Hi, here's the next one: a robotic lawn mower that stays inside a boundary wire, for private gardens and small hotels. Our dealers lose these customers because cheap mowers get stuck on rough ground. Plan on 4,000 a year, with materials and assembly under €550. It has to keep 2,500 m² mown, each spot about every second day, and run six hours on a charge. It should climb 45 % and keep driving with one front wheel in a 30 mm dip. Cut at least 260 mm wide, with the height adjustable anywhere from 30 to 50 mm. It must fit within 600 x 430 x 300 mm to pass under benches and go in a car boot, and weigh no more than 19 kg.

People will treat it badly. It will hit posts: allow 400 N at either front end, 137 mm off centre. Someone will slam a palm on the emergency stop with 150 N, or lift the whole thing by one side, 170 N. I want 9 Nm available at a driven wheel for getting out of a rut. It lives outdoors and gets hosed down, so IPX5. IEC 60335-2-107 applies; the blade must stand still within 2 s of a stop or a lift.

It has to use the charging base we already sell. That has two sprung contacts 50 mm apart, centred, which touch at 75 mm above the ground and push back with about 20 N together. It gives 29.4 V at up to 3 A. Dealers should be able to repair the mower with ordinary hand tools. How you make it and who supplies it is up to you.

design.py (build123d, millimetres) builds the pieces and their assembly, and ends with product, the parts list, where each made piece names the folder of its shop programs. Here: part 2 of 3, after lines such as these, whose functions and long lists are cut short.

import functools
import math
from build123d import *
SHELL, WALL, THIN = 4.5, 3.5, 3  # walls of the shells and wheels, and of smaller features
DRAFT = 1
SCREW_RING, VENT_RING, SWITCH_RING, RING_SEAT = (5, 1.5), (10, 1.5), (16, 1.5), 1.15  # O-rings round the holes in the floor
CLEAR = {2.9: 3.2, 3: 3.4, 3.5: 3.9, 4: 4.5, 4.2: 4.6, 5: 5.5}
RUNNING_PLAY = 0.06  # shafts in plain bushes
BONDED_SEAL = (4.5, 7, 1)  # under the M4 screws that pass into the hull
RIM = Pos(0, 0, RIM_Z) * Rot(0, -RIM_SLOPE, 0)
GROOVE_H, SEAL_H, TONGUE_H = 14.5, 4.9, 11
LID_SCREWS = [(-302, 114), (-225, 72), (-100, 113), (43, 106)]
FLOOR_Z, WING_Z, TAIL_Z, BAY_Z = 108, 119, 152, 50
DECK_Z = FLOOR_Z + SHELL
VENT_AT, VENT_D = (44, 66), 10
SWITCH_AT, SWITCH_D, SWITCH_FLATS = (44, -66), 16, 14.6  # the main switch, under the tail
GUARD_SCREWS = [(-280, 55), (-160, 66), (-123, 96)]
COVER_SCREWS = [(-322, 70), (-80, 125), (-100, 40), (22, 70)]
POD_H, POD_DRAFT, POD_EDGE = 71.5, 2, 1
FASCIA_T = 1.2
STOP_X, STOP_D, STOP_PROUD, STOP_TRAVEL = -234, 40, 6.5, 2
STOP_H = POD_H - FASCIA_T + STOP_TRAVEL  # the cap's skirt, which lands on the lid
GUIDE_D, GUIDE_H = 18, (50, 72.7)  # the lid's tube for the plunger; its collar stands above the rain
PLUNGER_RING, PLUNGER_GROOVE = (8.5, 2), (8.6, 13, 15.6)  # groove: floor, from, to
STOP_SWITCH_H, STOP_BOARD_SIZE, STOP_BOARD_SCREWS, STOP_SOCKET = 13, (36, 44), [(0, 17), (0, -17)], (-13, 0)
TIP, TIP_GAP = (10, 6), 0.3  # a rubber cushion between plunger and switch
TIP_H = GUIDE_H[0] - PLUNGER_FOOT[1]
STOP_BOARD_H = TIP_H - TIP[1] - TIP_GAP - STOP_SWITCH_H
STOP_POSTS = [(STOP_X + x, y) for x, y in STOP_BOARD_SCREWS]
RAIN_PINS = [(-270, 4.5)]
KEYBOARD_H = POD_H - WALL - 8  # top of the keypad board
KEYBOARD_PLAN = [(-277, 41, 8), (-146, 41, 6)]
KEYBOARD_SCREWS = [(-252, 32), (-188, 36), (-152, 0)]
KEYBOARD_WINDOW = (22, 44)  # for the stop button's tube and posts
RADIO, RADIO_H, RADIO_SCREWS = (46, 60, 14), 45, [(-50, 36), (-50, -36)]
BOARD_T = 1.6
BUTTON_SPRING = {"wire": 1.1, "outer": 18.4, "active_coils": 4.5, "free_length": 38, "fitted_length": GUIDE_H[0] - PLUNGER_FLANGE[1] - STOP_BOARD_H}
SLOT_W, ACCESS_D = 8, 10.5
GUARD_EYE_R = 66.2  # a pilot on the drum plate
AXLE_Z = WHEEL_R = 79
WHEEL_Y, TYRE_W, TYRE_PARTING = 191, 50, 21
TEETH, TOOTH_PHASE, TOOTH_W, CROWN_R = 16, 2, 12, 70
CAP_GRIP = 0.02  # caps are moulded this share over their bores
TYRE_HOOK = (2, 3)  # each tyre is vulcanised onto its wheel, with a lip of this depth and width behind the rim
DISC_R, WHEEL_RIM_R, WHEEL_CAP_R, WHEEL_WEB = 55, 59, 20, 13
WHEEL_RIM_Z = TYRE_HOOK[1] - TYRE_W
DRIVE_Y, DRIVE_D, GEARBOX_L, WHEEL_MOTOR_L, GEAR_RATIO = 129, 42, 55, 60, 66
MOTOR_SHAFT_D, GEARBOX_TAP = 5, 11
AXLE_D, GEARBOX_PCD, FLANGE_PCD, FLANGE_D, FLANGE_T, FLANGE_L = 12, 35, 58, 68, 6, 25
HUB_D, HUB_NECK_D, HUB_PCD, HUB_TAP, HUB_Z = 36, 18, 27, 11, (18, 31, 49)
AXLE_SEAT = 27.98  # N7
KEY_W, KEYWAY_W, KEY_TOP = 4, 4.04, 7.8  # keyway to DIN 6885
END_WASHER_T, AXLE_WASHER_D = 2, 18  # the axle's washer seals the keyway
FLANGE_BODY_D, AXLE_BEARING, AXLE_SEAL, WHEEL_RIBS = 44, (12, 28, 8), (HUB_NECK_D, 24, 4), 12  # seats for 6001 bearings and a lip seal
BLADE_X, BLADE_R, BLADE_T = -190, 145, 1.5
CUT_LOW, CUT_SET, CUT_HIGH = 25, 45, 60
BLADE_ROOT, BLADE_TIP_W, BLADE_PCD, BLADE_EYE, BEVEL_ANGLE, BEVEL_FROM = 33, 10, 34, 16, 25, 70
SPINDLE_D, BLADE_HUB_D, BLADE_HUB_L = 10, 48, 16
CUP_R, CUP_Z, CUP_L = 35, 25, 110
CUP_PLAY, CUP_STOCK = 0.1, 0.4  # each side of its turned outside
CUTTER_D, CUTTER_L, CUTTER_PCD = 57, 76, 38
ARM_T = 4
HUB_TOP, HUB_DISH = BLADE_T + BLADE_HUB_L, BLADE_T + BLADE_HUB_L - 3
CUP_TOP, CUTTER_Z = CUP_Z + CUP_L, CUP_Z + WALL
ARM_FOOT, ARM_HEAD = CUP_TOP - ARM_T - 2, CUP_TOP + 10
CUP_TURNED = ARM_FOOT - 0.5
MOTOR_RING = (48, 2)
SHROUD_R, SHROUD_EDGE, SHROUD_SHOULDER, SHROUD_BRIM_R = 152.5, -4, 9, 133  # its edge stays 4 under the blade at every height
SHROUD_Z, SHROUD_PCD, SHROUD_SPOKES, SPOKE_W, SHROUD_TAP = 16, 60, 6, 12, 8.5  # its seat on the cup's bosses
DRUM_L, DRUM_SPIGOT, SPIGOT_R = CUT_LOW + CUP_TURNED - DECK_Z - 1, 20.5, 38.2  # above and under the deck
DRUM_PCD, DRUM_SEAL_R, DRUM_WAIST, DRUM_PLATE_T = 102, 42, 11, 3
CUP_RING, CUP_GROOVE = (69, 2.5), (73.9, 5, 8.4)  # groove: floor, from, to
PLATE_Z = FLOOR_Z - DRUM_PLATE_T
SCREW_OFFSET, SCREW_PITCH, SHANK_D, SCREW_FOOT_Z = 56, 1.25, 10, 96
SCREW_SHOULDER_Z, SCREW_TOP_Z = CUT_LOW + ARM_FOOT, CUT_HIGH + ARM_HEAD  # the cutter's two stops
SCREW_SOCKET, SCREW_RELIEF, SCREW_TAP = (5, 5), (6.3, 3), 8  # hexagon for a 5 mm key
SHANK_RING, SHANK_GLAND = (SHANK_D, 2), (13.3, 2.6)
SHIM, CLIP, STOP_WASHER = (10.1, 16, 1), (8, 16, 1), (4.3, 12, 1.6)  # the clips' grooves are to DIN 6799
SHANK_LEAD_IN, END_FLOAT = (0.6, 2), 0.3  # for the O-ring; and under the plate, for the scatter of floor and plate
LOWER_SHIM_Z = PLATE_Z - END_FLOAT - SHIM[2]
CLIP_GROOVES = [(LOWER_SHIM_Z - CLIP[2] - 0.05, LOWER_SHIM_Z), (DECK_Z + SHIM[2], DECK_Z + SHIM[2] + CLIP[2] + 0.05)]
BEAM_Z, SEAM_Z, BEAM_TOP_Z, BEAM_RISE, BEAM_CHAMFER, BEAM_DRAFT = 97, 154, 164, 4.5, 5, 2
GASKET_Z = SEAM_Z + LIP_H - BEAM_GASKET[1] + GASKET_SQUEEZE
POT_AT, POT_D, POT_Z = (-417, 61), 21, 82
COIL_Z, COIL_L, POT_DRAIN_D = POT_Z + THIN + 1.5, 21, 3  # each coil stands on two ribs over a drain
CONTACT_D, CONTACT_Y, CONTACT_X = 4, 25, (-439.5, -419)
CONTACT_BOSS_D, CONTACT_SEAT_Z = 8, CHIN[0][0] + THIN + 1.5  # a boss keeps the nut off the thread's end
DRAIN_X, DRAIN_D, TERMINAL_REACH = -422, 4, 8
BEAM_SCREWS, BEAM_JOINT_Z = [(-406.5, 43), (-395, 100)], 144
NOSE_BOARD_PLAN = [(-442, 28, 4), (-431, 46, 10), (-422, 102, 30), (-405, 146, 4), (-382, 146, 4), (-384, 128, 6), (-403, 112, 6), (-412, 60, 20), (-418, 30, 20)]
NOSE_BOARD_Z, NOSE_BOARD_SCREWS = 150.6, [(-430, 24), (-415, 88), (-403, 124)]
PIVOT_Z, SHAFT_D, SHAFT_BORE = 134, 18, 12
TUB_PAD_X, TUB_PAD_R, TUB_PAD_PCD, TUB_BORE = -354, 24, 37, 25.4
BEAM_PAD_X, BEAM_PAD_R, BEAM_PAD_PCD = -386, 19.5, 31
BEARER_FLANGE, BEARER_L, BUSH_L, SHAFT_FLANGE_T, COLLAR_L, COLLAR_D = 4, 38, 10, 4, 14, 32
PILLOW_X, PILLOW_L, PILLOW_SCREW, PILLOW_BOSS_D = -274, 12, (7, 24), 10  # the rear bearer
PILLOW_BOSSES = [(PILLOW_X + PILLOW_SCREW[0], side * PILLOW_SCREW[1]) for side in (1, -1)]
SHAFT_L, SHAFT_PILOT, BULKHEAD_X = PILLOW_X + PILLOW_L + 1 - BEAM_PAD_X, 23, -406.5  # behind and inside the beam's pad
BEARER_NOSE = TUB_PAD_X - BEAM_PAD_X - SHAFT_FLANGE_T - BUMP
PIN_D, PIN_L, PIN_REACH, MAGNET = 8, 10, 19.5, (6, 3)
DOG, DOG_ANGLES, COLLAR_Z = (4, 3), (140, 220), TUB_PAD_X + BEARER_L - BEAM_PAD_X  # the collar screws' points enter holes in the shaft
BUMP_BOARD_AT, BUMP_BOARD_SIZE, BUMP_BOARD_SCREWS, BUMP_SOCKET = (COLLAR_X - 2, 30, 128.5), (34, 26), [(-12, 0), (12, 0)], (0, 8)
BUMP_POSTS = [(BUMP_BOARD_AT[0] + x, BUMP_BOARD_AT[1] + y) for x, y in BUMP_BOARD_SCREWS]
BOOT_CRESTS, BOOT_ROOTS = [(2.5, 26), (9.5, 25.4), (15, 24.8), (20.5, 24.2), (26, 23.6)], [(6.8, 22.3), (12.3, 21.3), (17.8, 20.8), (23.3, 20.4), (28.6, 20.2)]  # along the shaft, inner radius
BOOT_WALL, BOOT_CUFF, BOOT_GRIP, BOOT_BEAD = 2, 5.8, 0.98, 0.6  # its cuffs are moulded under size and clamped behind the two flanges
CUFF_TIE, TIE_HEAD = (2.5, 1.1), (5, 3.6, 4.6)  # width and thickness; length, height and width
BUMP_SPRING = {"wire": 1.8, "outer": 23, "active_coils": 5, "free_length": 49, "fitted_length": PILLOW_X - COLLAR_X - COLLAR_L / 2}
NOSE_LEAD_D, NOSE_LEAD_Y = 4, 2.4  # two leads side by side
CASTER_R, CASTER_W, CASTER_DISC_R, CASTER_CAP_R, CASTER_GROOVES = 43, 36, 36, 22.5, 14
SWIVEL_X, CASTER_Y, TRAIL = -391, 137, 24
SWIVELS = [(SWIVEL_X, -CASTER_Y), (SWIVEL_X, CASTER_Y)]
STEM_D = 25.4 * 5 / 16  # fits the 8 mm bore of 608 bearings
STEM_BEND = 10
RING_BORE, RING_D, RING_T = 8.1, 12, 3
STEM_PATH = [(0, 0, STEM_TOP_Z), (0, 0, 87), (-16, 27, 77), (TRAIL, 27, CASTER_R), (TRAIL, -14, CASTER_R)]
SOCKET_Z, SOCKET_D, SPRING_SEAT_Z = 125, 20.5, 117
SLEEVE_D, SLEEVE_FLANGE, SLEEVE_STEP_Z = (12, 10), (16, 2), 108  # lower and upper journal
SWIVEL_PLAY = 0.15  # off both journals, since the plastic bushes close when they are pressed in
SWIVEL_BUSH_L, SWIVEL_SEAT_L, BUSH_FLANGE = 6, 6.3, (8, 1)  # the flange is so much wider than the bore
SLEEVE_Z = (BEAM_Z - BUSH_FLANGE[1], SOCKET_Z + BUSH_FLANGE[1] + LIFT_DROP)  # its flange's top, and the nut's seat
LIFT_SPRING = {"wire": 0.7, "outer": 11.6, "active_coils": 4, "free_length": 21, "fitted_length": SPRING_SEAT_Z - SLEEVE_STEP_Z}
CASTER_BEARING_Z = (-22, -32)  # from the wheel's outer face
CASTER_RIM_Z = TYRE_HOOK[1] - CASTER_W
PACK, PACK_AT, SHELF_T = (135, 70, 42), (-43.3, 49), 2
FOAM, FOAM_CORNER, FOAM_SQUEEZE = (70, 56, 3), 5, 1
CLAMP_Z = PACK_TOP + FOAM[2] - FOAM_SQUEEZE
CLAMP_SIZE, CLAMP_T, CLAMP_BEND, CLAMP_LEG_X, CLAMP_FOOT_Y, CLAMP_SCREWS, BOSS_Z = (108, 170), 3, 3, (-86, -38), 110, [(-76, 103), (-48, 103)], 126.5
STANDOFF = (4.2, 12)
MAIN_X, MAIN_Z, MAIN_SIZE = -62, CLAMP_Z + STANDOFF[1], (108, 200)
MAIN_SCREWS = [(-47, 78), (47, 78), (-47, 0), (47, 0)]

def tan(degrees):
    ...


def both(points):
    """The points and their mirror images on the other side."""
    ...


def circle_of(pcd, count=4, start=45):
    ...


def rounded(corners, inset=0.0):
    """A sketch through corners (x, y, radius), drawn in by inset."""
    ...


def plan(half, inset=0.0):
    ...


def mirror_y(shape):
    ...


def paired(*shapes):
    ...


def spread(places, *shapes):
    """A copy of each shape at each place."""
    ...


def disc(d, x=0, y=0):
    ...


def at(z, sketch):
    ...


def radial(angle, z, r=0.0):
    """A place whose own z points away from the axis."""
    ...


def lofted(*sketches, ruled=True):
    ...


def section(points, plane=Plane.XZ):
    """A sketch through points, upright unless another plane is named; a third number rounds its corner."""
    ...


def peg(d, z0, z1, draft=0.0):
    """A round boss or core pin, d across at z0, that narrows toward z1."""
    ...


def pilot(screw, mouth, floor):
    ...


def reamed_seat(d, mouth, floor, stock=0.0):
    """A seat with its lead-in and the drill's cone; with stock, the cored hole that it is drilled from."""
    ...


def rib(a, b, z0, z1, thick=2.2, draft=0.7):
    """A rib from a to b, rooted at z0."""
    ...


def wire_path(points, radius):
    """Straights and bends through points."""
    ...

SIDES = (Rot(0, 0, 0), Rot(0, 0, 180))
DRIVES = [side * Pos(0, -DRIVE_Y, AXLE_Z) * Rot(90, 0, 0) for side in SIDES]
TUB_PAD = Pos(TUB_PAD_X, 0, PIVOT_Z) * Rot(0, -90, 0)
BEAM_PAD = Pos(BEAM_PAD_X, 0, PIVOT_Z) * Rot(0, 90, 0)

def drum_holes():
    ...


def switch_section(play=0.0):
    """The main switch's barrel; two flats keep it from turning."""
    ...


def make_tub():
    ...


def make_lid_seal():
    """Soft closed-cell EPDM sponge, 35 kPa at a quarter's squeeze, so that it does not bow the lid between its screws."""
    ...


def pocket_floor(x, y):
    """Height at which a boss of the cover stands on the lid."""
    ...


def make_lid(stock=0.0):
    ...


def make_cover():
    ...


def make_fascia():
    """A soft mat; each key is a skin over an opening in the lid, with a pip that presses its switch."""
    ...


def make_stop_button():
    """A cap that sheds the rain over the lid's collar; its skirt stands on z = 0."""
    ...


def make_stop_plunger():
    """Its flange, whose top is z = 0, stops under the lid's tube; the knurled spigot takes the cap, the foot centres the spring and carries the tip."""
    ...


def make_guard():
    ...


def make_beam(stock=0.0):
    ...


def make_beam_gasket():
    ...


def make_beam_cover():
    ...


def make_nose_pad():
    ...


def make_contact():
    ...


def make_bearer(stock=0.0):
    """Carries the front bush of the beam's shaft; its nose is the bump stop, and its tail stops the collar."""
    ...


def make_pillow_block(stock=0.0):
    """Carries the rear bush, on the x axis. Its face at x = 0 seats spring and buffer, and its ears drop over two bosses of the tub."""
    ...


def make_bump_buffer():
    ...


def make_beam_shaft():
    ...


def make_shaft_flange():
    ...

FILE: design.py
def make_shaft_collar():
    """Two dog-point screws about -x, stop pin toward +x, magnet toward +y."""
    with BuildPart() as collar:
        add(peg(COLLAR_D, 0, COLLAR_L))
        Hole(SHAFT_D / 2)
        chamfer(collar.edges().filter_by(GeomType.CIRCLE), 0.5)
        r, floor = MAGNET[0] / 2 + 0.05, COLLAR_D / 2 - MAGNET[1]
        pocket = Solid.revolve(section([(0, floor - r * tan(31)), (r, floor), (r, COLLAR_D), (0, COLLAR_D)]), 360, Axis.Z)
        for angle, hole in (*((angle, peg(6, 0, COLLAR_D)) for angle in DOG_ANGLES), (0, peg(PIN_D - 0.03, 0, COLLAR_D)), (90, pocket)):
            add(radial(angle, COLLAR_L / 2) * hole, mode=Mode.SUBTRACT)
    return collar.part


def boot_line():
    """The bellows' inside as fitted, from the tub's pad forward to the beam's."""
    beam, rear, front = TUB_PAD_X - BEAM_PAD_X, TUB_PAD_R - 0.2, BEAM_PAD_R - 0.2
    folds = [(r, z) for pair in zip(BOOT_CRESTS, BOOT_ROOTS) for z, r in pair]
    return [(rear, -BOOT_CUFF), (rear, -0.4), *folds, (front + BOOT_BEAD, beam - 0.4), (front, beam + 0.4), (front, beam + BOOT_CUFF)]


def make_boot():
    line = boot_line()
    cuff = lambda points: [(BOOT_GRIP * r, z) for r, z in points]
    outside = [(r + BOOT_WALL, z, *[1] * ((z, r) in BOOT_CRESTS)) for r, z in line[::-1]]
    with BuildPart() as boot:
        revolve(section([*cuff(line[:2]), *((r, z, *[0.6] * ((z, r) in BOOT_ROOTS[:-1])) for r, z in line[2:-2]), *cuff(line[-2:]), *outside]), Axis.Z)
    return boot.part


# Casters

def make_left_stem():
    with BuildPart() as stem:
        sweep(Plane(STEM_PATH[0]) * disc(STEM_D), wire_path(STEM_PATH, STEM_BEND))
    return stem.part


def make_right_stem():
    with BuildPart() as stem:
        add(mirror_y(make_left_stem()))
    return stem.part


def make_stem_ring():
    with BuildPart() as stem_ring:
        add(peg(RING_D, 0, RING_T))
        Hole(RING_BORE / 2)
    return stem_ring.part


def make_stem_sleeve():
    """Welded round the stem. It turns and slides in two bushes; its step takes the lift spring, and the nut seats on its top."""
    (lower, upper), (flange, thick), (foot, top) = ((d - SWIVEL_PLAY) / 2 for d in SLEEVE_D), SLEEVE_FLANGE, SLEEVE_Z
    with BuildPart() as sleeve:
        revolve(section([(RING_BORE / 2, foot - thick), (flange / 2, foot - thick), (flange / 2, foot), (lower, foot), (lower, SLEEVE_STEP_Z - 0.2), (lower - 0.2, SLEEVE_STEP_Z), (upper, SLEEVE_STEP_Z),
                         (upper, top - 0.3), (upper - 0.3, top), (RING_BORE / 2, top)]), Axis.Z)
    return sleeve.part


def make_caster_wheel(stock=0.0):
    """The outer face is z = 0."""
    r, cap, (outer, inner) = CASTER_DISC_R, CASTER_CAP_R, CASTER_BEARING_Z
    with BuildPart() as wheel:
        revolve(section([(cap + 0.5, 0), (r - 1, 0), (r - 0.2, -0.8), (r + 0.15, CASTER_RIM_Z), (r - 3.7, CASTER_RIM_Z), (r - 4.3, -SHELL), (cap + 4, -SHELL), (cap + 3.7, outer + 7 - SHELL), (15.3, outer + 7 - SHELL),
                         (15, inner - 1), (9.8, inner - 1), (9.8, outer + 7), (cap - 0.22, outer + 7), (cap - 0.12, -7), (cap - 0.06, -7), (cap + 0.01, -0.5)]), Axis.Z)
        with PolarLocations(0, 6):
            add([rib((13.2, 0), (r - 1.5, 0), outer + 5, inner + 2), rib((cap + 1.5, 0), (r - 1.5, 0), -2, outer + 4.5, 2.7)])
        add([reamed_seat(22, inner - 1, inner + 7, stock), reamed_seat(22, outer + 7, outer, stock)], mode=Mode.SUBTRACT)
    return wheel.part


def make_caster_tyre():
    r, hook, half = CASTER_DISC_R, CASTER_DISC_R - TYRE_HOOK[0], CASTER_W / 2
    with BuildPart() as tyre:
        with BuildSketch(Plane.XZ):
            with BuildLine():
                Polyline((r + 1.5, -CASTER_W + 0.5), (r - 0.5, -CASTER_W + 0.5), (hook, CASTER_RIM_Z - 1), (hook, CASTER_RIM_Z), (r + 0.15, CASTER_RIM_Z), (r - 0.2, -0.8), (r + 1.5, -0.8))
                TangentArc((r + 1.5, -0.8), (CASTER_R - 1.3, -6), tangent=(1, -0.1))
                ThreePointArc((CASTER_R - 1.3, -6), (CASTER_R, -half), (CASTER_R - 1.3, 6 - CASTER_W))
                TangentArc((r + 1.5, -CASTER_W + 0.5), (CASTER_R - 1.3, 6 - CASTER_W), tangent=(1, 0.1))
            make_face()
        revolve(axis=Axis.Z)
        for side, start in ((1, 0), (-1, 180 / CASTER_GROOVES)):
            groove = [(CASTER_R - 1.2, -half + side * 1), (CASTER_R + 1, -half + side * 1), (CASTER_R + 1, -half + side * (half - 1)), (CASTER_R - 3.2, -half + side * (half - 1))]
            with PolarLocations(0, CASTER_GROOVES, start):
                add(Solid.extrude(section(groove, Plane.XZ.offset(-0.9)), (0, -1.8, 0)), mode=Mode.SUBTRACT)
    return tyre.part


def press_cap(r, depth):
    """A soft cap for a bore of radius r, moulded oversize."""
    skirt = r * (1 + CAP_GRIP)
    with BuildPart() as cap:
        revolve(section([(0, 0), (r - 0.8, 0), (skirt, -0.8), (skirt - 0.06, 1 - depth), (r - 0.5, -depth), (r - 2.2, -depth), (r - 2.4, -2.5), (0, -2.5)]), Axis.Z)
    return cap.part


def make_caster_cap():
    return press_cap(CASTER_CAP_R, 7)


# Rear wheels and their drives

def make_wheel():
    """The tyre's outer face is z = 0."""
    cap, rim, web, eye = WHEEL_CAP_R, WHEEL_RIM_R, -WHEEL_WEB, AXLE_WASHER_D / 2 + 0.4
    side = [(cap + 1.5, -1), (cap + 6, 0), (DISC_R - 4, -3), (rim - 1.5, -5), (rim - 1.2, 8 - TYRE_W), (rim - 8, 8 - TYRE_W), (cap + 8, web - 6), (cap + 1.5, web + 0.5)]
    spoke = Solid.extrude(section(side, Plane.XZ.offset(-2)), (0, -4, 0)) & rib((0, 0), (rim + 5, 0), 1, -TYRE_W, 3.2, 0.6)
    with BuildPart() as wheel:
        revolve(section([(eye, web), (eye, web + THIN), (cap - 0.6, web + THIN), (cap - 0.5, -6), (cap - 0.06, -6), (cap, -0.5), (cap + 3, 2.1, 4), (cap + 6, 2, 12), (DISC_R - 4.4, -1), (DISC_R - 3.2, 1.4, 1.6),
                         (DISC_R - 0.2, 1.4, 1.9), (DISC_R, -3), (rim - 1, -3), (rim, -4), (rim + 0.5, WHEEL_RIM_Z), (rim - 3.7, WHEEL_RIM_Z), (rim - SHELL, -7.5), (DISC_R - 4, -1 - SHELL), (cap + 6, 2 - SHELL),
                         (cap + 4, -4), (cap + 3.7, web), (HUB_D / 2 + 3, web), (HUB_D / 2 + 2.9, web - 3), (HUB_D / 2 + 0.6, web - 3), (HUB_D / 2 + 0.1, web - 2.5), (HUB_D / 2 + 0.1, web)]), Axis.Z)
        with PolarLocations(0, WHEEL_RIBS, 180 / WHEEL_RIBS):
            add(spoke)
        with PolarLocations(rim + 0.3, WHEEL_RIBS):
            add(rib((0, -2), (0, 2), WHEEL_RIM_Z, -8, 2.8, 0.6))  # keys that drive the tyre
        with PolarLocations(HUB_PCD / 2, 4, 45):
            Hole(CLEAR[4] / 2)
    return wheel.part


def tyre_tooth(z0, z1, drop=0.0):
    """A lug with hollow flanks. It swells a little from z0, where its tip is lower by drop, toward the mould's parting at z1."""
    def shape(z, tip, more):
        flank = [(WHEEL_RIM_R + 0.6, 11 + more), (WHEEL_RIM_R + 4, 5.2 + more, 7), (tip, 4.3 + more)]
        return at(z, section([*flank, *((x, -y, *radius) for x, y, *radius in flank[::-1])], Plane.XY))
    return lofted(shape(z0, WHEEL_R - 0.4 - drop, 0), shape(z1, WHEEL_R - 0.15, 0.25))


def make_tyre():
    rim, hook, mid = WHEEL_RIM_R, WHEEL_RIM_R - TYRE_HOOK[0], -TYRE_PARTING
    pocket = Solid.make_box(2, 5, TOOTH_W - 5, Plane((WHEEL_R - 1.1, -2.5, 2.5 - TOOTH_W)))
    outer_lug = tyre_tooth(0, -TOOTH_W) - pocket + rib((rim + 4, 0), (WHEEL_R - 4, 0), 1 - TOOTH_W, mid, 3.2)
    inner_lug = tyre_tooth(8 - TYRE_W, mid, 4) + rib((rim + 4, 0), (WHEEL_R - 3, 0), mid, -TOOTH_W, 3.2)
    with BuildPart() as tyre:
        with BuildSketch(Plane.XZ):
            with BuildLine():
                Polyline((rim + 4, -TYRE_W), (rim, -TYRE_W), (hook, WHEEL_RIM_Z - 1), (hook, -5), (DISC_R - 1, -3.5), (DISC_R - 1, 0), (rim + 1.5, 0))
                TangentArc((CROWN_R, -TOOTH_W), (rim + 1.5, 0), tangent=(0, 1))
                Line((CROWN_R, -TOOTH_W), (CROWN_R, mid))
                TangentArc((CROWN_R, mid), (rim + 4, -TYRE_W), tangent=(0, -1))
            make_face()
        revolve(axis=Axis.Z)
        with PolarLocations(0, TEETH, TOOTH_PHASE):
            add([outer_lug, Rot(0, 0, 180 / TEETH) * inner_lug])
        add(make_wheel(), mode=Mode.SUBTRACT)
    return tyre.part


def make_wheel_cap():
    return press_cap(WHEEL_CAP_R, 6.5)


def make_drive_flange():
    seat, seal = AXLE_SEAT / 2, AXLE_SEAL[1] / 2
    with BuildPart() as flange:
        revolve(section([(seat + 0.5, 0), (FLANGE_D / 2, 0), (FLANGE_D / 2, FLANGE_T - 0.5), (FLANGE_D / 2 - 0.5, FLANGE_T), (FLANGE_BODY_D / 2, FLANGE_T), (FLANGE_BODY_D / 2, FLANGE_L - 0.5), (FLANGE_BODY_D / 2 - 0.5, FLANGE_L),
                         (seal + 0.5, FLANGE_L), (seal, FLANGE_L - 0.5), (seal, HUB_Z[0]), (seat, HUB_Z[0]), (seat, 0.5)]), Axis.Z)
        with Locations(*circle_of(GEARBOX_PCD, start=0)):
            Hole(CLEAR[4] / 2)
        with Locations(*circle_of(FLANGE_PCD)):
            Hole(CLEAR[4.2] / 2)
    return flange.part


def make_wheel_hub():
    neck, body, end = HUB_Z
    with BuildPart() as hub:
        revolve(section([(AXLE_D / 2, neck), (HUB_NECK_D / 2 - 0.5, neck), (HUB_NECK_D / 2, neck + 0.5), (HUB_NECK_D / 2, body), (HUB_D / 2 - 0.5, body), (HUB_D / 2, body + 0.5), (HUB_D / 2, end - 0.5), (HUB_D / 2 - 0.5, end), (AXLE_D / 2, end)]), Axis.Z)
        extrude(at(neck, Pos(KEY_TOP - 2, 0) * Face.make_rect(4, KEYWAY_W)), end - neck, mode=Mode.SUBTRACT)
        with Locations(*circle_of(HUB_PCD)):
            add([peg(4, end, end - HUB_TAP), peg(3.3, end, body)], mode=Mode.SUBTRACT)
    return hub.part


# Cutter

def blade_corners():
    """One of the four points, from root to root."""
    tip = math.sqrt(BLADE_R ** 2 - BLADE_TIP_W ** 2)
    return [(BLADE_ROOT, -BLADE_ROOT), (tip, -BLADE_TIP_W), (tip, BLADE_TIP_W), (BLADE_ROOT, BLADE_ROOT)]


def blade_edges():
    """The eight cutting edges, each with the metal on its left."""
    a, b, c, d = (Vector(*p) for p in blade_corners())
    share = (BEVEL_FROM - BLADE_ROOT) / (b.X - BLADE_ROOT)
    edges = [(a + (b - a) * share, a + (b - a) * 1.05), (d + (c - d) * 1.05, d + (c - d) * share)]
    return [tuple(p.rotate(Axis.Z, 90 * k) for p in edge) for k in range(4) for edge in edges]


def make_blade():
    corners = [(*tuple(Vector(*p).rotate(Axis.Z, 90 * k))[:2], r) for k in range(4) for p, r in zip(blade_corners(), (16, 1, 1))]
    width = BLADE_T / tan(BEVEL_ANGLE)
    with BuildPart() as blade:
        extrude(rounded(corners), BLADE_T)
        Hole(BLADE_EYE / 2 + 0.1)
        with PolarLocations(BLADE_PCD / 2, 4):
            Hole(CLEAR[5] / 2)
        for start, end in blade_edges():
            across = Plane(start, x_dir=Vector(0, 0, 1).cross(end - start), z_dir=end - start)
            extrude(section([(0, 0), (2 * width, 2 * BLADE_T), (-1, 2 * BLADE_T), (-1, 0)], across), (end - start).length, dir=end - start, mode=Mode.SUBTRACT)
    return blade.part


def make_blade_hub():
    r = BLADE_HUB_D / 2
    with BuildPart() as hub:
        revolve(section([(SPINDLE_D / 2, 0), (BLADE_EYE / 2 - 0.5, 0), (BLADE_EYE / 2, 0.5), (BLADE_EYE / 2, BLADE_T), (r - 0.5, BLADE_T), (r, BLADE_T + 0.5), (r, HUB_TOP), (r - 2, HUB_TOP), (r - 2, HUB_DISH), (SPINDLE_D / 2, HUB_DISH)]), Axis.Z)
        with PolarLocations(BLADE_PCD / 2, 4):
            add(peg(5, 0, HUB_TOP), mode=Mode.SUBTRACT)
        add(Pos(0, 0, (BLADE_T + HUB_DISH) / 2) * Rot(0, 0, 45) * Rot(0, 90, 0) * peg(5, 0, r + 1), mode=Mode.SUBTRACT)
    return hub.part


def shroud_screws():
    return circle_of(SHROUD_PCD, SHROUD_SPOKES, 0)


def shroud_windows():
    return spread([(x - BLADE_X, y) for x, y in both(LID_SCREWS[2:3])], peg(ACCESS_D - 0.7, SHROUD_EDGE - 1, SHROUD_Z + 1, 0.6))


def make_motor_cup(stock=0.0):
    """Die-cast, so that the motor's heat reaches the blade's draught; its outside is turned, to slide in the drum and its seal."""
    r, gland, cast = CUP_R, MOTOR_RING[0] / 2 - 0.3, CUP_R - CUP_PLAY + CUP_STOCK
    outside = [(cast, CUP_Z + 1 + CUP_STOCK)] if stock else [(r - CUP_PLAY, CUP_Z + 1), (r - CUP_PLAY, CUP_TURNED - CUP_STOCK), (cast, CUP_TURNED)]
    with BuildPart() as cup:
        revolve(section([(9.3, CUP_Z - 6), (14, CUP_Z - 6), (14.3, CUP_Z), (r - CUP_PLAY - 1, CUP_Z), *outside, (cast, CUP_TOP), (r - THIN, CUP_TOP), (r - 4.9, CUTTER_Z + 0.8), (r - 5.7, CUTTER_Z),
                         (gland + 2.7, CUTTER_Z), (gland + 2.65, CUTTER_Z - 1.5), (gland + 0.05, CUTTER_Z - 1.5), (gland, CUTTER_Z), (12.55, CUTTER_Z), (12.55, CUTTER_Z - 2.2),
                         (9, CUTTER_Z - 2.2)]), Axis.Z)
        add(reamed_seat(22, CUP_Z - 6, CUP_Z - 1, stock), mode=Mode.SUBTRACT)
        # The arm with the height screw's tapped boss; its underside rises toward its sides
        arm = [(r - 8, 20.5, 0.8), (SCREW_OFFSET + 10, 8, 6), (SCREW_OFFSET + 10, -8, 6), (r - 8, -20.5, 0.8)]
        keel = section([(0, CUP_TOP - ARM_T), (r, CUP_TOP - ARM_T + r * tan(DRAFT)), (r, CUP_TOP), (-r, CUP_TOP), (-r, CUP_TOP - ARM_T + r * tan(DRAFT))], Plane.YZ)
        add((Solid.extrude(keel, (2 * SCREW_OFFSET, 0, 0)) & Solid.extrude(rounded(arm), (0, 0, CUP_TOP + 1))) - peg(2 * r - 2, 0, CUP_TOP + 1))
        with Locations((SCREW_OFFSET, 0)):
            add([peg(16, CUP_TOP - 1, ARM_HEAD, 2 * DRAFT), peg(15, CUP_TOP - 2, ARM_FOOT, DRAFT)])
            add(peg(6.5, ARM_HEAD + 1, ARM_FOOT - 1, 2.5) if stock else peg(8, ARM_HEAD, ARM_FOOT), mode=Mode.SUBTRACT)
        with PolarLocations(CUTTER_PCD / 2, 4, 45):
            add(peg(CLEAR[4], CUP_Z - 0.5, CUTTER_Z + 1), mode=Mode.SUBTRACT)
        with Locations(*shroud_screws()):
            add(peg(7.6, CUP_Z + 0.5, SHROUD_Z, DRAFT))
            if not stock:
                add([peg(4, SHROUD_Z, SHROUD_Z + SHROUD_TAP), peg(3.3, SHROUD_Z, SHROUD_Z + SHROUD_TAP + 1.3)], mode=Mode.SUBTRACT)
    return cup.part


def make_blade_shroud():
    """Rides on the motor cup and rings the blade at every height. The height screw lies between two spokes, and two holes in the brim lead to lid screws."""
    r, low, cup = SHROUD_R, SHROUD_Z - THIN, CUP_R + 0.1
    brim = [(r, SHROUD_EDGE), (r - 0.3, SHROUD_SHOULDER, 3), (r - 13, SHROUD_Z, 6), (SHROUD_BRIM_R, SHROUD_Z), (SHROUD_BRIM_R, low), (r - 13.8, low, 3), (r - 3.1, SHROUD_SHOULDER - 1.8, 1), (r - 2.8, SHROUD_EDGE)]
    hub = [(BLADE_HUB_D / 2 + 1.5, low), (cup + THIN, low), (cup + THIN - 0.4, CUP_Z + 2.5), (cup + 0.2, CUP_Z + 2.5), (cup - 0.1, CUP_Z + 1.5), (cup - 0.3, SHROUD_Z), (BLADE_HUB_D / 2 + 1.5, SHROUD_Z)]
    web = Solid.extrude(section([(cup + 1, low + 1), (SHROUD_BRIM_R + 4, low + 1), (SHROUD_BRIM_R + 4, SHROUD_Z + 1), (cup + 1, CUP_Z + 2)], Plane.XZ.offset(-2)), (0, -4, 0))
    spoke = [rib((cup + 1, 0), (SHROUD_BRIM_R + 2, 0), low, SHROUD_Z, SPOKE_W, DRAFT), web & rib((0, 0), (r, 0), low, CUP_Z + 3, 2.6)]
    with BuildPart() as shroud:
        for profile in (brim, hub):
            revolve(section(profile), Axis.Z)
        with PolarLocations(0, SHROUD_SPOKES, 180 / SHROUD_SPOKES):
            add(spoke)
        add(spread(shroud_screws(), peg(CLEAR[4], low - 1, SHROUD_Z + 1)) + shroud_windows(), mode=Mode.SUBTRACT)
    return shroud.part


def make_drum(stock=0.0):
    """Guides the motor cup in one bored length; z = 0 lies on the deck. Its spigot's edge scrapes the cup before it reaches the greased O-ring."""
    r, g, (floor, low, high) = CUP_R, DRUM_SEAL_R, CUP_GROOVE
    cored = [(r - stock, DRUM_L - 2 - 2 * stock), (r - stock - 0.3, DRUM_WAIST), (r - stock, -DRUM_SPIGOT)]
    bored = [(r, DRUM_L - 2), (r, high), (floor / 2, high), (floor / 2, low), (r, low), (r, -DRUM_SPIGOT)]
    with BuildPart() as drum:
        revolve(section([(r + 0.8, -DRUM_SPIGOT), (SPIGOT_R - 0.3, 3 - DRUM_SPIGOT), (SPIGOT_R, 0), (g - 1.4, 0), (g - 1.35, 1.5), (g + 1.35, 1.5), (g + 1.4, 0), (g + 3.6, 0), (g + 3.5, WALL), (r + 3.7, WALL),
                         (r + 3, DRUM_L), (r + 1, DRUM_L), *(cored if stock else bored)]), Axis.Z)
        with PolarLocations(0, 4, 45):
            add([Pos(DRUM_PCD / 2, 0) * peg(9.2, 0, 16, DRAFT), rib((g + 2.5, 0), (DRUM_PCD / 2, 0), 0, WALL - 0.1, 4), rib((r + 2.8, 0), (DRUM_PCD / 2 - 2, 0), 3, 15, 2.6)])
            add(Pos(DRUM_PCD / 2, 0) * pilot(4.2, -1, 14), mode=Mode.SUBTRACT)
    return drum.part


def make_height_screw():
    """A plain shank runs in the floor's O-ring between two E-clips. The cutter stops on its shoulder, and under a washer screwed to its top."""
    r, (relief, width), (across, depth) = SHANK_D / 2, SCREW_RELIEF, SCREW_SOCKET
    foot, shoulder, top, (rise, run) = SCREW_FOOT_Z, SCREW_SHOULDER_Z, SCREW_TOP_Z, SHANK_LEAD_IN
    with BuildPart() as screw:
        revolve(section([(0, foot), (r - rise, foot), (r, foot + run), (r, shoulder), (relief / 2, shoulder), (relief / 2, shoulder + width), (4, shoulder + width), (4, top - 0.8), (3.2, top), (0, top)]), Axis.Z)
        add([at(low, ring(CLIP[0], SHANK_D + 1, high - low)) for low, high in CLIP_GROOVES], mode=Mode.SUBTRACT)
        revolve(section([(r - rise, LOWER_SHIM_Z), (r, LOWER_SHIM_Z), (r, LOWER_SHIM_Z + run)]), Axis.Z, mode=Mode.SUBTRACT)  # the lower groove passes the O-ring too
        extrude(at(foot, hexagon(across)), depth, mode=Mode.SUBTRACT)
        add([peg(across, foot, foot + depth + 1), peg(4, top, top - SCREW_TAP), peg(3.3, top, top - SCREW_TAP - 1.5)], mode=Mode.SUBTRACT)
    return screw.part


def make_drum_plate():
    """Lies under the tub's floor; the drum's screws and the height screw bear on it."""
    with BuildPart() as plate:
        extrude(disc(2 * GUARD_EYE_R - 0.4), DRUM_PLATE_T)
        for point, d in drum_holes():
            with Locations(point):
                Hole(d / 2)
    return plate.part


# Battery clamp and boards

def clamp_holes():
    return [(MAIN_X + x, y) for x, y in both(MAIN_SCREWS)]

def make_battery_clamp():
    """A sheet-steel bridge that lies at z = 0 on the foam pads; its two legs stand on the tub's bosses."""
    t, r, edge, foot = CLAMP_T, CLAMP_BEND, CLAMP_SIZE[1] / 2, BOSS_Z - CLAMP_Z
    with BuildPart() as leg:
        with BuildSketch(Plane.YZ.offset(CLAMP_LEG_X[0])):
            with BuildLine():
                FilletPolyline((edge - 1, t / 2), (edge + r + t / 2, t / 2), (edge + r + t / 2, foot + t / 2), (CLAMP_FOOT_Y, foot + t / 2), radius=r + t / 2)
            trace(line_width=t)
        extrude(amount=CLAMP_LEG_X[1] - CLAMP_LEG_X[0], dir=(1, 0, 0))
    with BuildPart() as clamp:
        extrude(Pos(MAIN_X, 0) * plan(oblong(CLAMP_SIZE)), t)
        add(paired(leg.part))
        add(spread(both(CLAMP_SCREWS), peg(CLEAR[4.2], foot - 1, 0)) + spread(clamp_holes(), peg(STANDOFF[0], -1, t + 1)), mode=Mode.SUBTRACT)
    return clamp.part


def make_battery_shelf():
    """Lies between the tub's ribs and carries the pack's rear half over the drives' bay."""
    with BuildPart() as shelf:
        extrude(plan(oblong(PACK)), SHELF_T)
    return shelf.part


def make_foam_pad():
    with BuildPart() as pad:
        with BuildSketch():
            RectangleRounded(*FOAM[:2], FOAM_CORNER)
        extrude(amount=FOAM[2])
    return pad.part


def bare_board(outline, holes):
    with BuildPart() as board:
        extrude(outline, BOARD_T)
        with Locations(*holes):
            Hole(CLEAR[2.9] / 2)
    return board.part


def oblong(size, radius=3):
    return [(-size[0] / 2, size[1] / 2, radius), (size[0] / 2, size[1] / 2, radius)]


def make_main_board():
    return bare_board(plan(oblong(MAIN_SIZE)), both(MAIN_SCREWS))


def make_keypad_board():
    return bare_board(plan(KEYBOARD_PLAN) - Pos(STOP_X, 0) * plan(oblong(KEYBOARD_WINDOW)), both(KEYBOARD_SCREWS) + both(RAIN_PINS))


def make_stop_board():
    return bare_board(plan(oblong(STOP_BOARD_SIZE)), STOP_BOARD_SCREWS)


def make_nose_board():
    return bare_board(plan(NOSE_BOARD_PLAN), both(NOSE_BOARD_SCREWS))


def make_bump_board():
    return bare_board(plan(oblong(BUMP_BOARD_SIZE)), BUMP_BOARD_SCREWS)


# Bought parts and springs, drawn to their outer sizes

def ring(bore, outside, length):
    with BuildPart() as part:
        Cylinder(outside / 2, length, align=(Align.CENTER, Align.CENTER, Align.MIN))
        Hole(bore / 2)
    return part.part


def o_ring(bore, cord):
    with BuildPart() as part:
        Torus((bore + cord) / 2, cord / 2)
    return part.part


def hexagon(across_flats):
    return section(circle_of(across_flats / math.cos(math.pi / 6), 6, 0), Plane.XY)


def tapping_screw(d, length):
    r, high = 0.945 * d, 0.83 * d
    with BuildPart() as screw:
        revolve(section([(0, -length), (0.1 * d, -length), (d / 2, 0.8 * d - length), (d / 2, 0), (r, 0), (r, 0.58 * high), (0.65 * r, high), (0, high)]), Axis.Z)
        with Locations((0, 0, high)), PolarLocations(0, 2, 0, 180):
            Box(1.1 * r, 0.22 * r, high, mode=Mode.SUBTRACT)
    return screw.part


def socket_screw(d, length, button=False):
    head = [(0.95 * d, 0), (0.95 * d, 0.1 * d), (0.75 * d, 0.36 * d), (0.4 * d, 0.55 * d)] if button else [(0.75 * d + 0.5, 0), (0.75 * d + 0.5, 0.9 * d), (0.65 * d + 0.5, d)]
    with BuildPart() as screw:
        revolve(section([(0, -length), (0.38 * d, -length), (d / 2, 0.12 * d - length), (d / 2, 0), *head, (0, head[-1][1])]), Axis.Z)
        extrude(at(head[-1][1] / 2, hexagon((0.6 if button else 0.8) * d)), d, mode=Mode.SUBTRACT)
    return screw.part


def set_screw(d, length):
    with BuildPart() as screw:
        revolve(section([(0, -length), (0.38 * d, -length), (d / 2, 0.12 * d - length), (d / 2, 0), (0, 0)]), Axis.Z)
        extrude(hexagon(d / 2), -0.46 * d, mode=Mode.SUBTRACT)
    return screw.part


def dog_screw():
    """M6 x 10; z = 0 is the shoulder above the point."""
    with BuildPart() as screw:
        revolve(section([(0, -DOG[1]), (DOG[0] / 2, -DOG[1]), (DOG[0] / 2, 0), (3, 0), (3, 7), (0, 7)]), Axis.Z)
        extrude(at(3.5, hexagon(3)), 4, mode=Mode.SUBTRACT)
    return screw.part


def nut(d, across_flats, high, collar=0.0):
    with BuildPart() as part:
        extrude(hexagon(across_flats), high)
        if collar:
            add(peg(0.94 * across_flats, high, high + collar, 20))
        Hole(d / 2)
    return part.part


def ring_terminal():
    with BuildPart() as terminal:
        extrude(disc(8) + Pos(-TERMINAL_REACH / 2, 0) * Face.make_rect(TERMINAL_REACH, 3.6), 0.8)
        with Locations((-TERMINAL_REACH, 0)):
            add(peg(3.6, 0, 7))
            add(peg(2.5, 2, 8), mode=Mode.SUBTRACT)
        Hole(2.15)
    return terminal.part


def grommet():
    """Split, so that it closes round leads that have their plugs."""
    r = SHAFT_BORE / 2
    with BuildPart() as plug:
        revolve(section([(0, -8), (r - 0.2, -8), (r + 0.15, -7), (r + 0.15, 0), (r + 2, 0), (r + 2, 2), (0, 2)]), Axis.Z)
        with Locations((0, NOSE_LEAD_Y), (0, -NOSE_LEAD_Y)):
            Hole(NOSE_LEAD_D / 2 - 0.05)
    return plug.part


def cuff_tie(seat):
    """A cable tie round the boot's cuff on a pad of radius seat, with its head toward +y."""
    (width, thick), head, bore = CUFF_TIE, TIE_HEAD, 2 * (seat - 0.2 + BOOT_WALL) - 0.6
    with BuildPart() as tie:
        add(at((head[2] - width) / 2, ring(bore, bore + 2 * thick, width)))
        with Locations((0, bore / 2 + 0.4)):
            Box(*head, align=(Align.CENTER, Align.MIN, Align.MIN))
    return tie.part


def flanged_bush(bore):
    """The flange lies under z = 0."""
    wider, thick = BUSH_FLANGE
    with BuildPart() as bush:
        add([peg(bore + 2, 0, SWIVEL_BUSH_L), peg(bore + wider, 0, -thick)])
        Hole(bore / 2)
    return bush.part


def e_clip():
    with BuildPart() as clip:
        add(ring(*CLIP))
        Box(CLIP[1], 0.88 * CLIP[0], 3 * CLIP[2], align=(Align.MIN, Align.CENTER, Align.CENTER), mode=Mode.SUBTRACT)
    return clip.part


def main_switch():
    """Its bezel lies under the panel's face at z = 0."""
    with BuildPart() as switch:
        extrude(switch_section(), 14)
        add([peg(SWITCH_D + 6, 0, -3, 20), peg(SWITCH_D - 2, 14, 30)])
        add(peg(9.1, -3, 18), mode=Mode.SUBTRACT)
    return switch.part


def switch_key():
    """The key in its barrel, turned on."""
    with BuildPart() as key:
        add(peg(9, -3, 18))
        extrude(section([(-3.5, -3), (3.5, -3), (3.5, -7), (10, -9, 3), (10, -24, 6), (-10, -24, 6), (-10, -9, 3), (-3.5, -7)], Plane.YZ), 1.2, both=True)
    return key.part


def rubber_tip():
    with BuildPart() as tip:
        add(peg(TIP[0], 0, -TIP[1], 12))
    return tip.part


def sun_pinion():
    """Its bore has a flat, as the motor's shaft has."""
    with BuildPart() as pinion:
        add(peg(9.6, 0, 9))
        extrude(disc(MOTOR_SHAFT_D + 0.03) - Pos(MOTOR_SHAFT_D / 2 + 0.52, 0) * Face.make_rect(2, 6), 9, mode=Mode.SUBTRACT)
    return pinion.part


def plain_pin(d, length, lead):
    with BuildPart() as pin:
        add(peg(d, 0, length))
        chamfer(pin.edges().filter_by(GeomType.CIRCLE), lead)
    return pin.part


def axle_key():
    with BuildPart() as key:
        with BuildSketch(Plane.YZ.offset(AXLE_D / 2 - 2.5)):
            with Locations((0, HUB_Z[1] + 3)):
                SlotOverall(22, KEY_W, rotation=90)
        extrude(amount=KEY_W)
    return key.part


def gearbox_housing():
    with BuildPart() as housing:
        revolve(section([(8.2, 1), (12, 1), (12, 2), (13.95, 2), (13.95, 0), (DRIVE_D / 2, 0), (DRIVE_D / 2, -GEARBOX_L), (15, -GEARBOX_L), (15, -11), (8.2, -11)]), Axis.Z)
        with PolarLocations(GEARBOX_PCD / 2, 4):
            add(peg(4, 0, -GEARBOX_TAP), mode=Mode.SUBTRACT)
    return housing.part


def gearbox_output():
    """The last planet carrier and the axle."""
    end = HUB_Z[2] - 1
    with BuildPart() as output:
        revolve(section([(0, end), (AXLE_D / 2 - 0.5, end), (AXLE_D / 2 - 0.01, end - 0.5), (AXLE_D / 2 - 0.01, HUB_Z[0]), (AXLE_D / 2 + 0.005, HUB_Z[0] - 0.2),
                         (AXLE_D / 2 + 0.005, 2), (8.15, 2), (8.15, -11.1), (14.5, -11.1), (14.5, 3 - GEARBOX_L), (5, 3 - GEARBOX_L), (5, 14 - GEARBOX_L), (0, 14 - GEARBOX_L)]), Axis.Z)
        add([axle_key(), peg(5, end, end - 14)], mode=Mode.SUBTRACT)
    return output.part


def wheel_stator():
    front, back = -GEARBOX_L, -GEARBOX_L - WHEEL_MOTOR_L
    with BuildPart() as stator:
        revolve(section([(2.55, front + 2), (14.95, front + 2), (14.95, front), (DRIVE_D / 2, front), (DRIVE_D / 2, back + 1), (DRIVE_D / 2 - 1, back), (0, back), (0, back + 4), (2.55, back + 4), (2.55, back + 12), (11, back + 12), (11, front - 7), (2.55, front - 7)]), Axis.Z)
    return stator.part


def wheel_rotor():
    front, back, r = -GEARBOX_L, -GEARBOX_L - WHEEL_MOTOR_L, MOTOR_SHAFT_D / 2
    with BuildPart() as rotor:
        revolve(section([(0, front + 13), (r, front + 13), (r, front - 7.1), (10.5, front - 7.1), (10.5, back + 12.1), (r, back + 12.1), (r, back + 5), (0, back + 5)]), Axis.Z)
        add(Solid.make_box(2, 6, 11, Plane((r - 0.5, -3, front + 3.5))), mode=Mode.SUBTRACT)
    return rotor.part


def cutter_stator():
    face, top = CUTTER_Z, CUTTER_Z + CUTTER_L
    with BuildPart() as stator:
        revolve(section([(6.05, face - 2), (12.5, face - 2), (12.5, face), (CUTTER_D / 2, face), (CUTTER_D / 2, top - 1), (CUTTER_D / 2 - 1, top), (0, top), (0, top - 4), (6.05, top - 4), (6.05, top - 14), (15, top - 14), (15, face + 12), (6.05, face + 12)]), Axis.Z)
        with PolarLocations(CUTTER_PCD / 2, 4, 45):
            add(peg(4, face, face + 9), mode=Mode.SUBTRACT)
    return stator.part


def cutter_rotor():
    face, top, r = CUTTER_Z, CUTTER_Z + CUTTER_L, SPINDLE_D / 2 - 0.01
    with BuildPart() as rotor:
        revolve(section([(0, 1), (r, 1), (r, HUB_DISH), (6, HUB_DISH), (6, face + 12.1), (14.5, face + 12.1), (14.5, top - 14.1), (6, top - 14.1), (6, top - 5), (0, top - 5)]), Axis.Z)
        add([peg(5, 0, 13), Rot(0, 0, 45) * Solid.make_box(2, 10, HUB_DISH - 2, Plane((SPINDLE_D / 2 - 0.5, -5, 0)))], mode=Mode.SUBTRACT)
    return rotor.part


def battery():
    with BuildPart() as pack:
        Box(*PACK, align=(Align.CENTER, Align.CENTER, Align.MIN))
        fillet(pack.edges().filter_by(Axis.X), 5)
    return pack.part


def radio_module():
    with BuildPart() as radio:
        Box(*RADIO, align=(Align.CENTER, Align.CENTER, Align.MAX))
        Box(12, 2 * RADIO_SCREWS[0][1] + 10, 2, align=(Align.CENTER, Align.CENTER, Align.MAX))
        with Locations(*((0, y) for _, y in RADIO_SCREWS)):
            Hole(CLEAR[2.9] / 2)
    return radio.part


def wire_coil():
    with BuildPart() as coil:
        revolve(section([(0, 0), (6.5, 0), (6.5, 3), (6, 3), (6, COIL_L - 3), (6.5, COIL_L - 3), (6.5, COIL_L), (0, COIL_L)]), Axis.Z)
    return coil.part


def vent():
    r = VENT_D / 2 - 0.05
    with BuildPart() as plug:
        revolve(section([(0, -3), (7, -3), (7.5, -2), (7.5, 0), (r, 0), (r, SHELL + 0.05), (r + 0.45, SHELL + 0.05), (r - 0.5, 8), (r - 1.2, 8), (r - 1.2, -1.5), (0, -1.5)]), Axis.Z)
        with Locations((0, 0, 6)), PolarLocations(0, 2, 0, 180):
            Box(2 * VENT_D, 1.6, 8, mode=Mode.SUBTRACT)
    return plug.part


def coil_spring(spring):
    return ring(spring["outer"] - 2 * spring["wire"], spring["outer"], spring["fitted_length"])


def make_bump_spring():
    return coil_spring(BUMP_SPRING)


def make_lift_spring():
    return coil_spring(LIFT_SPRING)


def make_button_spring():
    return coil_spring(BUTTON_SPRING)


def up(z):
    return Pos(0, 0, z)


def place_of(location, x=0.0, y=0.0, z=0.0):
    return [round(v, 2) for v in (location * Pos(x, y, z)).position]


def copies(name, *numbers):
    return [f"{name}-{n}" for n in numbers]


def first(name, count):
    return copies(name, *range(1, count + 1))


if __name__ == "__main__":
    FLIP = Rot(180, 0, 0)
    CUTTER = Pos(BLADE_X, 0, CUT_SET)
    HEIGHT = Pos(BLADE_X + SCREW_OFFSET, 0)
    DRUM = Pos(BLADE_X, 0, DECK_Z)
    COLLAR = BEAM_PAD * up(COLLAR_Z)
    PILLOW = Pos(PILLOW_X, 0, PIVOT_Z)
    AHEAD = PILLOW * Rot(0, -90, 0)
    SWITCH = Pos(*SWITCH_AT, TAIL_Z)
    BUTTON = RIM * Pos(STOP_X, 0)
    WHEELS = [drive * up(WHEEL_Y - DRIVE_Y) for drive in DRIVES]
    STEMS = [Pos(p) for p in SWIVELS]
    CASTERS = [Pos(SWIVEL_X + TRAIL, 0, CASTER_R) * side * Pos(0, -CASTER_Y - CASTER_W / 2) * Rot(90, 0, 0) for side in SIDES]
    STUDS = [Pos(CONTACT_X[1], y, CONTACT_SEAT_Z) for y in (-CONTACT_Y, CONTACT_Y)]
    PACKS = [Pos(x, y, DECK_Z) for x, y in both([PACK_AT])[::-1]]
    screw42, screw35, screw29 = tapping_screw(4.2, 16), tapping_screw(3.5, 13), tapping_screw(2.9, 9.5)
    lock_nut, stem_ring, bush = nut(8, 13, 6.8, 2.4), make_stem_ring(), ring(SHAFT_D, SHAFT_D + 2, BUSH_L)
    lid_washer, bonded_seal, magnet = ring(4.3, 9, 0.8), ring(*BONDED_SEAL), plain_pin(*MAGNET, 0.2)

    assembly = Compound(children=[
        Location() * make_tub(),  # Tub-1
        RIM * make_lid(),  # Lid-1
        RIM * make_cover(),  # Top cover-1
        up(-GROOVE_H) * RIM * make_lid_seal(),  # Lid seal-1
        Location() * make_guard(),  # Blade guard-1
        Pos(*VENT_AT, TAIL_Z) * vent(),  # Vent-1
        Pos(*VENT_AT, TAIL_Z + RING_SEAT / 2) * o_ring(*VENT_RING),  # Vent seal-1
        SWITCH * main_switch(),  # Main switch-1
        SWITCH * switch_key(),  # Switch key-1
        SWITCH * up(RING_SEAT / 2) * o_ring(*SWITCH_RING),  # Switch seal-1
        SWITCH * up(SHELL) * nut(SWITCH_D, 19, 3),  # Switch nut-1
        *spread([RIM * Pos(x, y, -WALL - 0.8) for x, y in both(LID_SCREWS)], lid_washer),  # Lid washer
        *spread([RIM * Pos(x, y, -WALL - 0.8) * FLIP for x, y in both(LID_SCREWS)], screw42),  # Lid screw
        *spread([RIM * Pos(x, y, pocket_floor(x, y) - THIN - 0.8) for x, y in both(COVER_SCREWS)], lid_washer),  # Cover washer
        *spread([RIM * Pos(x, y, pocket_floor(x, y) - THIN - 0.8) * FLIP for x, y in both(COVER_SCREWS)], screw35),  # Cover screw
        *spread([Pos(x, y, FLOOR_Z - SHELL) * FLIP for x, y in both(GUARD_SCREWS)], screw42),  # Guard screw

        RIM * up(POD_H - FASCIA_T) * make_fascia(),  # Keypad fascia-1
        RIM * up(KEYBOARD_H - BOARD_T) * make_keypad_board(),  # Keypad board-1
        BUTTON * up(STOP_H) * make_stop_button(),  # Stop button-1
        BUTTON * up(GUIDE_H[0]) * make_stop_plunger(),  # Stop plunger-1
        BUTTON * up(GUIDE_H[0] + sum(PLUNGER_GROOVE[1:]) / 2) * o_ring(*PLUNGER_RING),  # Plunger seal-1
        BUTTON * up(TIP_H) * rubber_tip(),  # Button tip-1
        BUTTON * up(STOP_BOARD_H) * make_button_spring(),  # Button spring-1
        BUTTON * up(STOP_BOARD_H - BOARD_T) * make_stop_board(),  # Stop board-1
        *spread([RIM * Pos(x, y, STOP_BOARD_H - BOARD_T) * FLIP for x, y in STOP_POSTS], screw29),  # Stop board screw
        *spread([RIM * Pos(x, y, KEYBOARD_H - BOARD_T) * FLIP for x, y in both(KEYBOARD_SCREWS)], screw29),  # Keypad screw
        *spread([RIM * Pos(x, y, POD_H) for x, y in both(RAIN_PINS)], ring(3.2, 7, 0.5)),  # Electrode washer
        *spread([RIM * Pos(x, y, POD_H + 0.5) for x, y in both(RAIN_PINS)], socket_screw(3, 20)),  # Rain electrode
        *spread([RIM * Pos(x, y, KEYBOARD_H - BOARD_T) * FLIP for x, y in both(RAIN_PINS)], nut(3, 5.5, 2.4, 1.6)),  # Electrode nut
        RIM * Pos(RADIO_SCREWS[0][0], 0, RADIO_H) * radio_module(),  # Radio module-1
        *spread([RIM * Pos(x, y, RADIO_H - 2) * FLIP for x, y in RADIO_SCREWS], screw29),  # Radio screw

        *spread(PACKS, make_battery_shelf()),  # Battery shelf
        *spread([pack * up(SHELF_T) for pack in PACKS], battery()),  # Battery
        *spread([Pos(-66, y, CLAMP_Z - FOAM[2]) for _, y in both([PACK_AT])], make_foam_pad()),  # Foam pad
        up(CLAMP_Z) * make_battery_clamp(),  # Battery clamp-1
        *spread([Pos(x, y, BOSS_Z + CLAMP_T) for x, y in both(CLAMP_SCREWS)], screw42),  # Clamp screw
        *spread([Pos(x, y, CLAMP_Z) for x, y in clamp_holes()], ring(3, *STANDOFF)),  # Standoff
        Pos(MAIN_X, 0, MAIN_Z) * make_main_board(),  # Main board-1
        *spread([Pos(x, y, MAIN_Z + BOARD_T) for x, y in clamp_holes()], socket_screw(3, 6)),  # Main board screw
        Pos(BUMP_BOARD_AT) * make_bump_board(),  # Bump board-1
        *spread([Pos(x, y, BUMP_BOARD_AT[2] + BOARD_T) for x, y in BUMP_POSTS], screw29),  # Bump board screw

        *spread(DRIVES, wheel_stator()),  # Wheel motor stator
        *spread(DRIVES, wheel_rotor()),  # Wheel motor rotor
        *spread([drive * up(4 - GEARBOX_L) for drive in DRIVES], sun_pinion()),  # Sun pinion
        *spread(DRIVES, gearbox_housing()),  # Gearbox housing
        *spread(DRIVES, gearbox_output()),  # Gearbox output
        *spread(DRIVES, make_drive_flange()),  # Drive flange
        *spread([drive * up(-0.75) for drive in DRIVES], o_ring(DRIVE_D, 2)),  # Flange seal
        *spread([drive * up(z) for drive in DRIVES for z in (2, 10)], ring(17.4, *AXLE_BEARING[1:])),  # Axle bearing outer
        *spread([drive * up(z) for drive in DRIVES for z in (2, 10)], ring(AXLE_D, 17.1, AXLE_BEARING[2])),  # Axle bearing inner
        *spread([drive * up(FLANGE_L - AXLE_SEAL[2]) for drive in DRIVES], ring(*AXLE_SEAL)),  # Axle seal
        *spread([drive * Pos(x, y, FLANGE_L) for drive in DRIVES for x, y in circle_of(GEARBOX_PCD, start=0)], bonded_seal),  # Gearbox screw seal
        *spread([drive * Pos(x, y, FLANGE_L + BONDED_SEAL[2]) for drive in DRIVES for x, y in circle_of(GEARBOX_PCD, start=0)], socket_screw(4, 35)),  # Gearbox screw
        *spread([drive * Pos(x, y, FLANGE_T) for drive in DRIVES for x, y in circle_of(FLANGE_PCD)], screw42),  # Flange screw
        *spread(DRIVES, axle_key()),  # Axle key
        *spread(DRIVES, make_wheel_hub()),  # Wheel hub
        *spread([drive * up(HUB_Z[2]) for drive in DRIVES], ring(5.3, AXLE_WASHER_D, END_WASHER_T)),  # Axle washer
        *spread([drive * up(HUB_Z[2] + END_WASHER_T) for drive in DRIVES], socket_screw(5, 12)),  # Axle screw
        *spread(WHEELS, make_wheel()),  # Wheel
        *spread(WHEELS, make_tyre()),  # Tyre
        *spread([wheel * Pos(x, y, THIN - WHEEL_WEB) for wheel in WHEELS for x, y in circle_of(HUB_PCD)], socket_screw(4, 12)),  # Wheel screw
        *spread([wheel * up(0.5) for wheel in WHEELS], make_wheel_cap()),  # Wheel cap

        DRUM * make_drum(),  # Drum-1
        DRUM * up(0.75) * o_ring(2 * DRUM_SEAL_R - 2, 2),  # Drum seal-1
        DRUM * up(sum(CUP_GROOVE[1:]) / 2) * o_ring(*CUP_RING),  # Wiper ring-1
        Pos(BLADE_X, 0, PLATE_Z) * make_drum_plate(),  # Drum plate-1
        *spread([Pos(BLADE_X + x, y, FLOOR_Z + RING_SEAT / 2) for x, y in circle_of(DRUM_PCD)], o_ring(*SCREW_RING)),  # Screw seal
        *spread([Pos(BLADE_X + x, y, PLATE_Z - 0.8) for x, y in circle_of(DRUM_PCD)], lid_washer),  # Drum washer
        *spread([Pos(BLADE_X + x, y, PLATE_Z - 0.8) * FLIP for x, y in circle_of(DRUM_PCD)], tapping_screw(4.2, 19)),  # Drum screw
        HEIGHT * up(FLOOR_Z + SHANK_GLAND[1] / 2) * o_ring(*SHANK_RING),  # Height seal-1
        HEIGHT * make_height_screw(),  # Height screw-1
        *spread([HEIGHT * up(LOWER_SHIM_Z), HEIGHT * up(DECK_Z)], ring(*SHIM)),  # Thrust washer
        *spread([HEIGHT * up(LOWER_SHIM_Z - CLIP[2]), HEIGHT * up(DECK_Z + SHIM[2])], e_clip()),  # Height clip
        HEIGHT * up(SCREW_TOP_Z) * ring(*STOP_WASHER),  # Stop washer-1
        HEIGHT * up(SCREW_TOP_Z + STOP_WASHER[2]) * socket_screw(4, 8),  # Stop washer screw-1
        CUTTER * make_motor_cup(),  # Motor cup-1
        CUTTER * up(CUP_Z - 6) * ring(12, 22, 5),  # Spindle seal-1
        CUTTER * up(CUTTER_Z - 0.75) * o_ring(*MOTOR_RING),  # Motor seal-1
        CUTTER * cutter_stator(),  # Blade motor stator-1
        CUTTER * cutter_rotor(),  # Blade motor rotor-1
        *spread([CUTTER * Pos(x, y, CUP_Z) * FLIP for x, y in circle_of(CUTTER_PCD)], bonded_seal),  # Motor screw seal
        *spread([CUTTER * Pos(x, y, CUP_Z - BONDED_SEAL[2]) * FLIP for x, y in circle_of(CUTTER_PCD)], socket_screw(4, 12)),  # Motor screw
        CUTTER * make_blade_shroud(),  # Blade shroud-1
        *spread([CUTTER * Pos(x, y, SHROUD_Z - THIN) * FLIP for x, y in shroud_screws()], socket_screw(4, 10, True)),  # Shroud screw
        CUTTER * make_blade_hub(),  # Blade hub-1
        CUTTER * radial(45, (BLADE_T + HUB_DISH) / 2, SPINDLE_D / 2 - 0.5 + 16) * set_screw(5, 16),  # Hub set screw-1
        CUTTER * up(-END_WASHER_T) * ring(5.3, 15, END_WASHER_T),  # Spindle washer-1
        CUTTER * up(-END_WASHER_T) * FLIP * socket_screw(5, 12, True),  # Spindle screw-1
        CUTTER * make_blade(),  # Blade-1
        *spread([CUTTER * Pos(p) * FLIP for p in circle_of(BLADE_PCD, start=0)], socket_screw(5, 12, True)),  # Blade screw

        TUB_PAD * make_bearer(),  # Bearer-1
        *spread([TUB_PAD * up(BEARER_NOSE - BUSH_L), AHEAD * up(-PILLOW_L)], bush),  # Bush
        *spread([TUB_PAD * Pos(x, y, BEARER_FLANGE) for x, y in circle_of(TUB_PAD_PCD)], screw35),  # Bearer screw
        PILLOW * make_pillow_block(),  # Pillow block-1
        *spread([Pos(x, y, PIVOT_Z + WALL) for x, y in PILLOW_BOSSES], tapping_screw(4.2, 19)),  # Pillow screw
        AHEAD * make_bump_spring(),  # Bump spring-1
        AHEAD * make_bump_buffer(),  # Bump buffer-1
        TUB_PAD * make_boot(),  # Boot-1
        TUB_PAD * up(0.6 - BOOT_CUFF) * cuff_tie(TUB_PAD_R),  # Rear boot clamp-1
        BEAM_PAD * up(0.6 - BOOT_CUFF) * cuff_tie(BEAM_PAD_R),  # Front boot clamp-1
        Location() * make_beam(),  # Beam-1
        Location() * make_beam_cover(),  # Beam cover-1
        up(GASKET_Z) * make_beam_gasket(),  # Beam gasket-1
        Location() * make_nose_pad(),  # Nose pad-1
        *spread([Pos(x, y, BEAM_JOINT_Z - THIN) * FLIP for x, y in both(BEAM_SCREWS)], tapping_screw(3.5, 16)),  # Beam screw
        BEAM_PAD * make_beam_shaft(),  # Beam shaft-1
        BEAM_PAD * make_shaft_flange(),  # Shaft flange-1
        *spread([BEAM_PAD * Pos(x, y, SHAFT_FLANGE_T) for x, y in circle_of(BEAM_PAD_PCD)], tapping_screw(3.5, 11)),  # Shaft screw
        COLLAR * make_shaft_collar(),  # Shaft collar-1
        *spread([COLLAR * radial(angle, COLLAR_L / 2, (SHAFT_D - RUNNING_PLAY) / 2) for angle in DOG_ANGLES], dog_screw()),  # Collar screw
        COLLAR * radial(0, COLLAR_L / 2, PIN_REACH - PIN_L) * plain_pin(PIN_D, PIN_L, 0.8),  # Stop pin-1
        BEAM_PAD * up(SHAFT_L) * grommet(),  # Shaft grommet-1
        COLLAR * radial(90, COLLAR_L / 2, COLLAR_D / 2 - MAGNET[1]) * magnet,  # Bump magnet-1
        up(NOSE_BOARD_Z) * FLIP * make_nose_board(),  # Nose board-1
        *spread([Pos(x, y, NOSE_BOARD_Z - BOARD_T) * FLIP for x, y in both(NOSE_BOARD_SCREWS)], screw29),  # Nose board screw
        *spread([Pos(x, y, COIL_Z) for x, y in both([POT_AT])], wire_coil()),  # Wire coil
        *spread([Pos(0, y) for y in (-CONTACT_Y, CONTACT_Y)], make_contact()),  # Charging contact
        *spread(STUDS, nut(4, 7, 3.2)),  # Contact nut
        *spread([stud * up(3.2) for stud in STUDS], ring_terminal()),  # Ring terminal
        *spread([stud * up(4) for stud in STUDS], nut(4, 7, 3.2, 1.8)),  # Terminal nut

        STEMS[0] * make_left_stem(),  # Left stem-1
        STEMS[1] * make_right_stem(),  # Right stem-1
        *spread(STEMS, make_stem_sleeve()),  # Stem sleeve
        *spread([stem * up(BEAM_Z) for stem in STEMS], flanged_bush(SLEEVE_D[0])),  # Lower swivel bush
        *spread([stem * up(SOCKET_Z) * FLIP for stem in STEMS], flanged_bush(SLEEVE_D[1])),  # Upper swivel bush
        *spread([stem * up(SLEEVE_STEP_Z) for stem in STEMS], make_lift_spring()),  # Lift spring
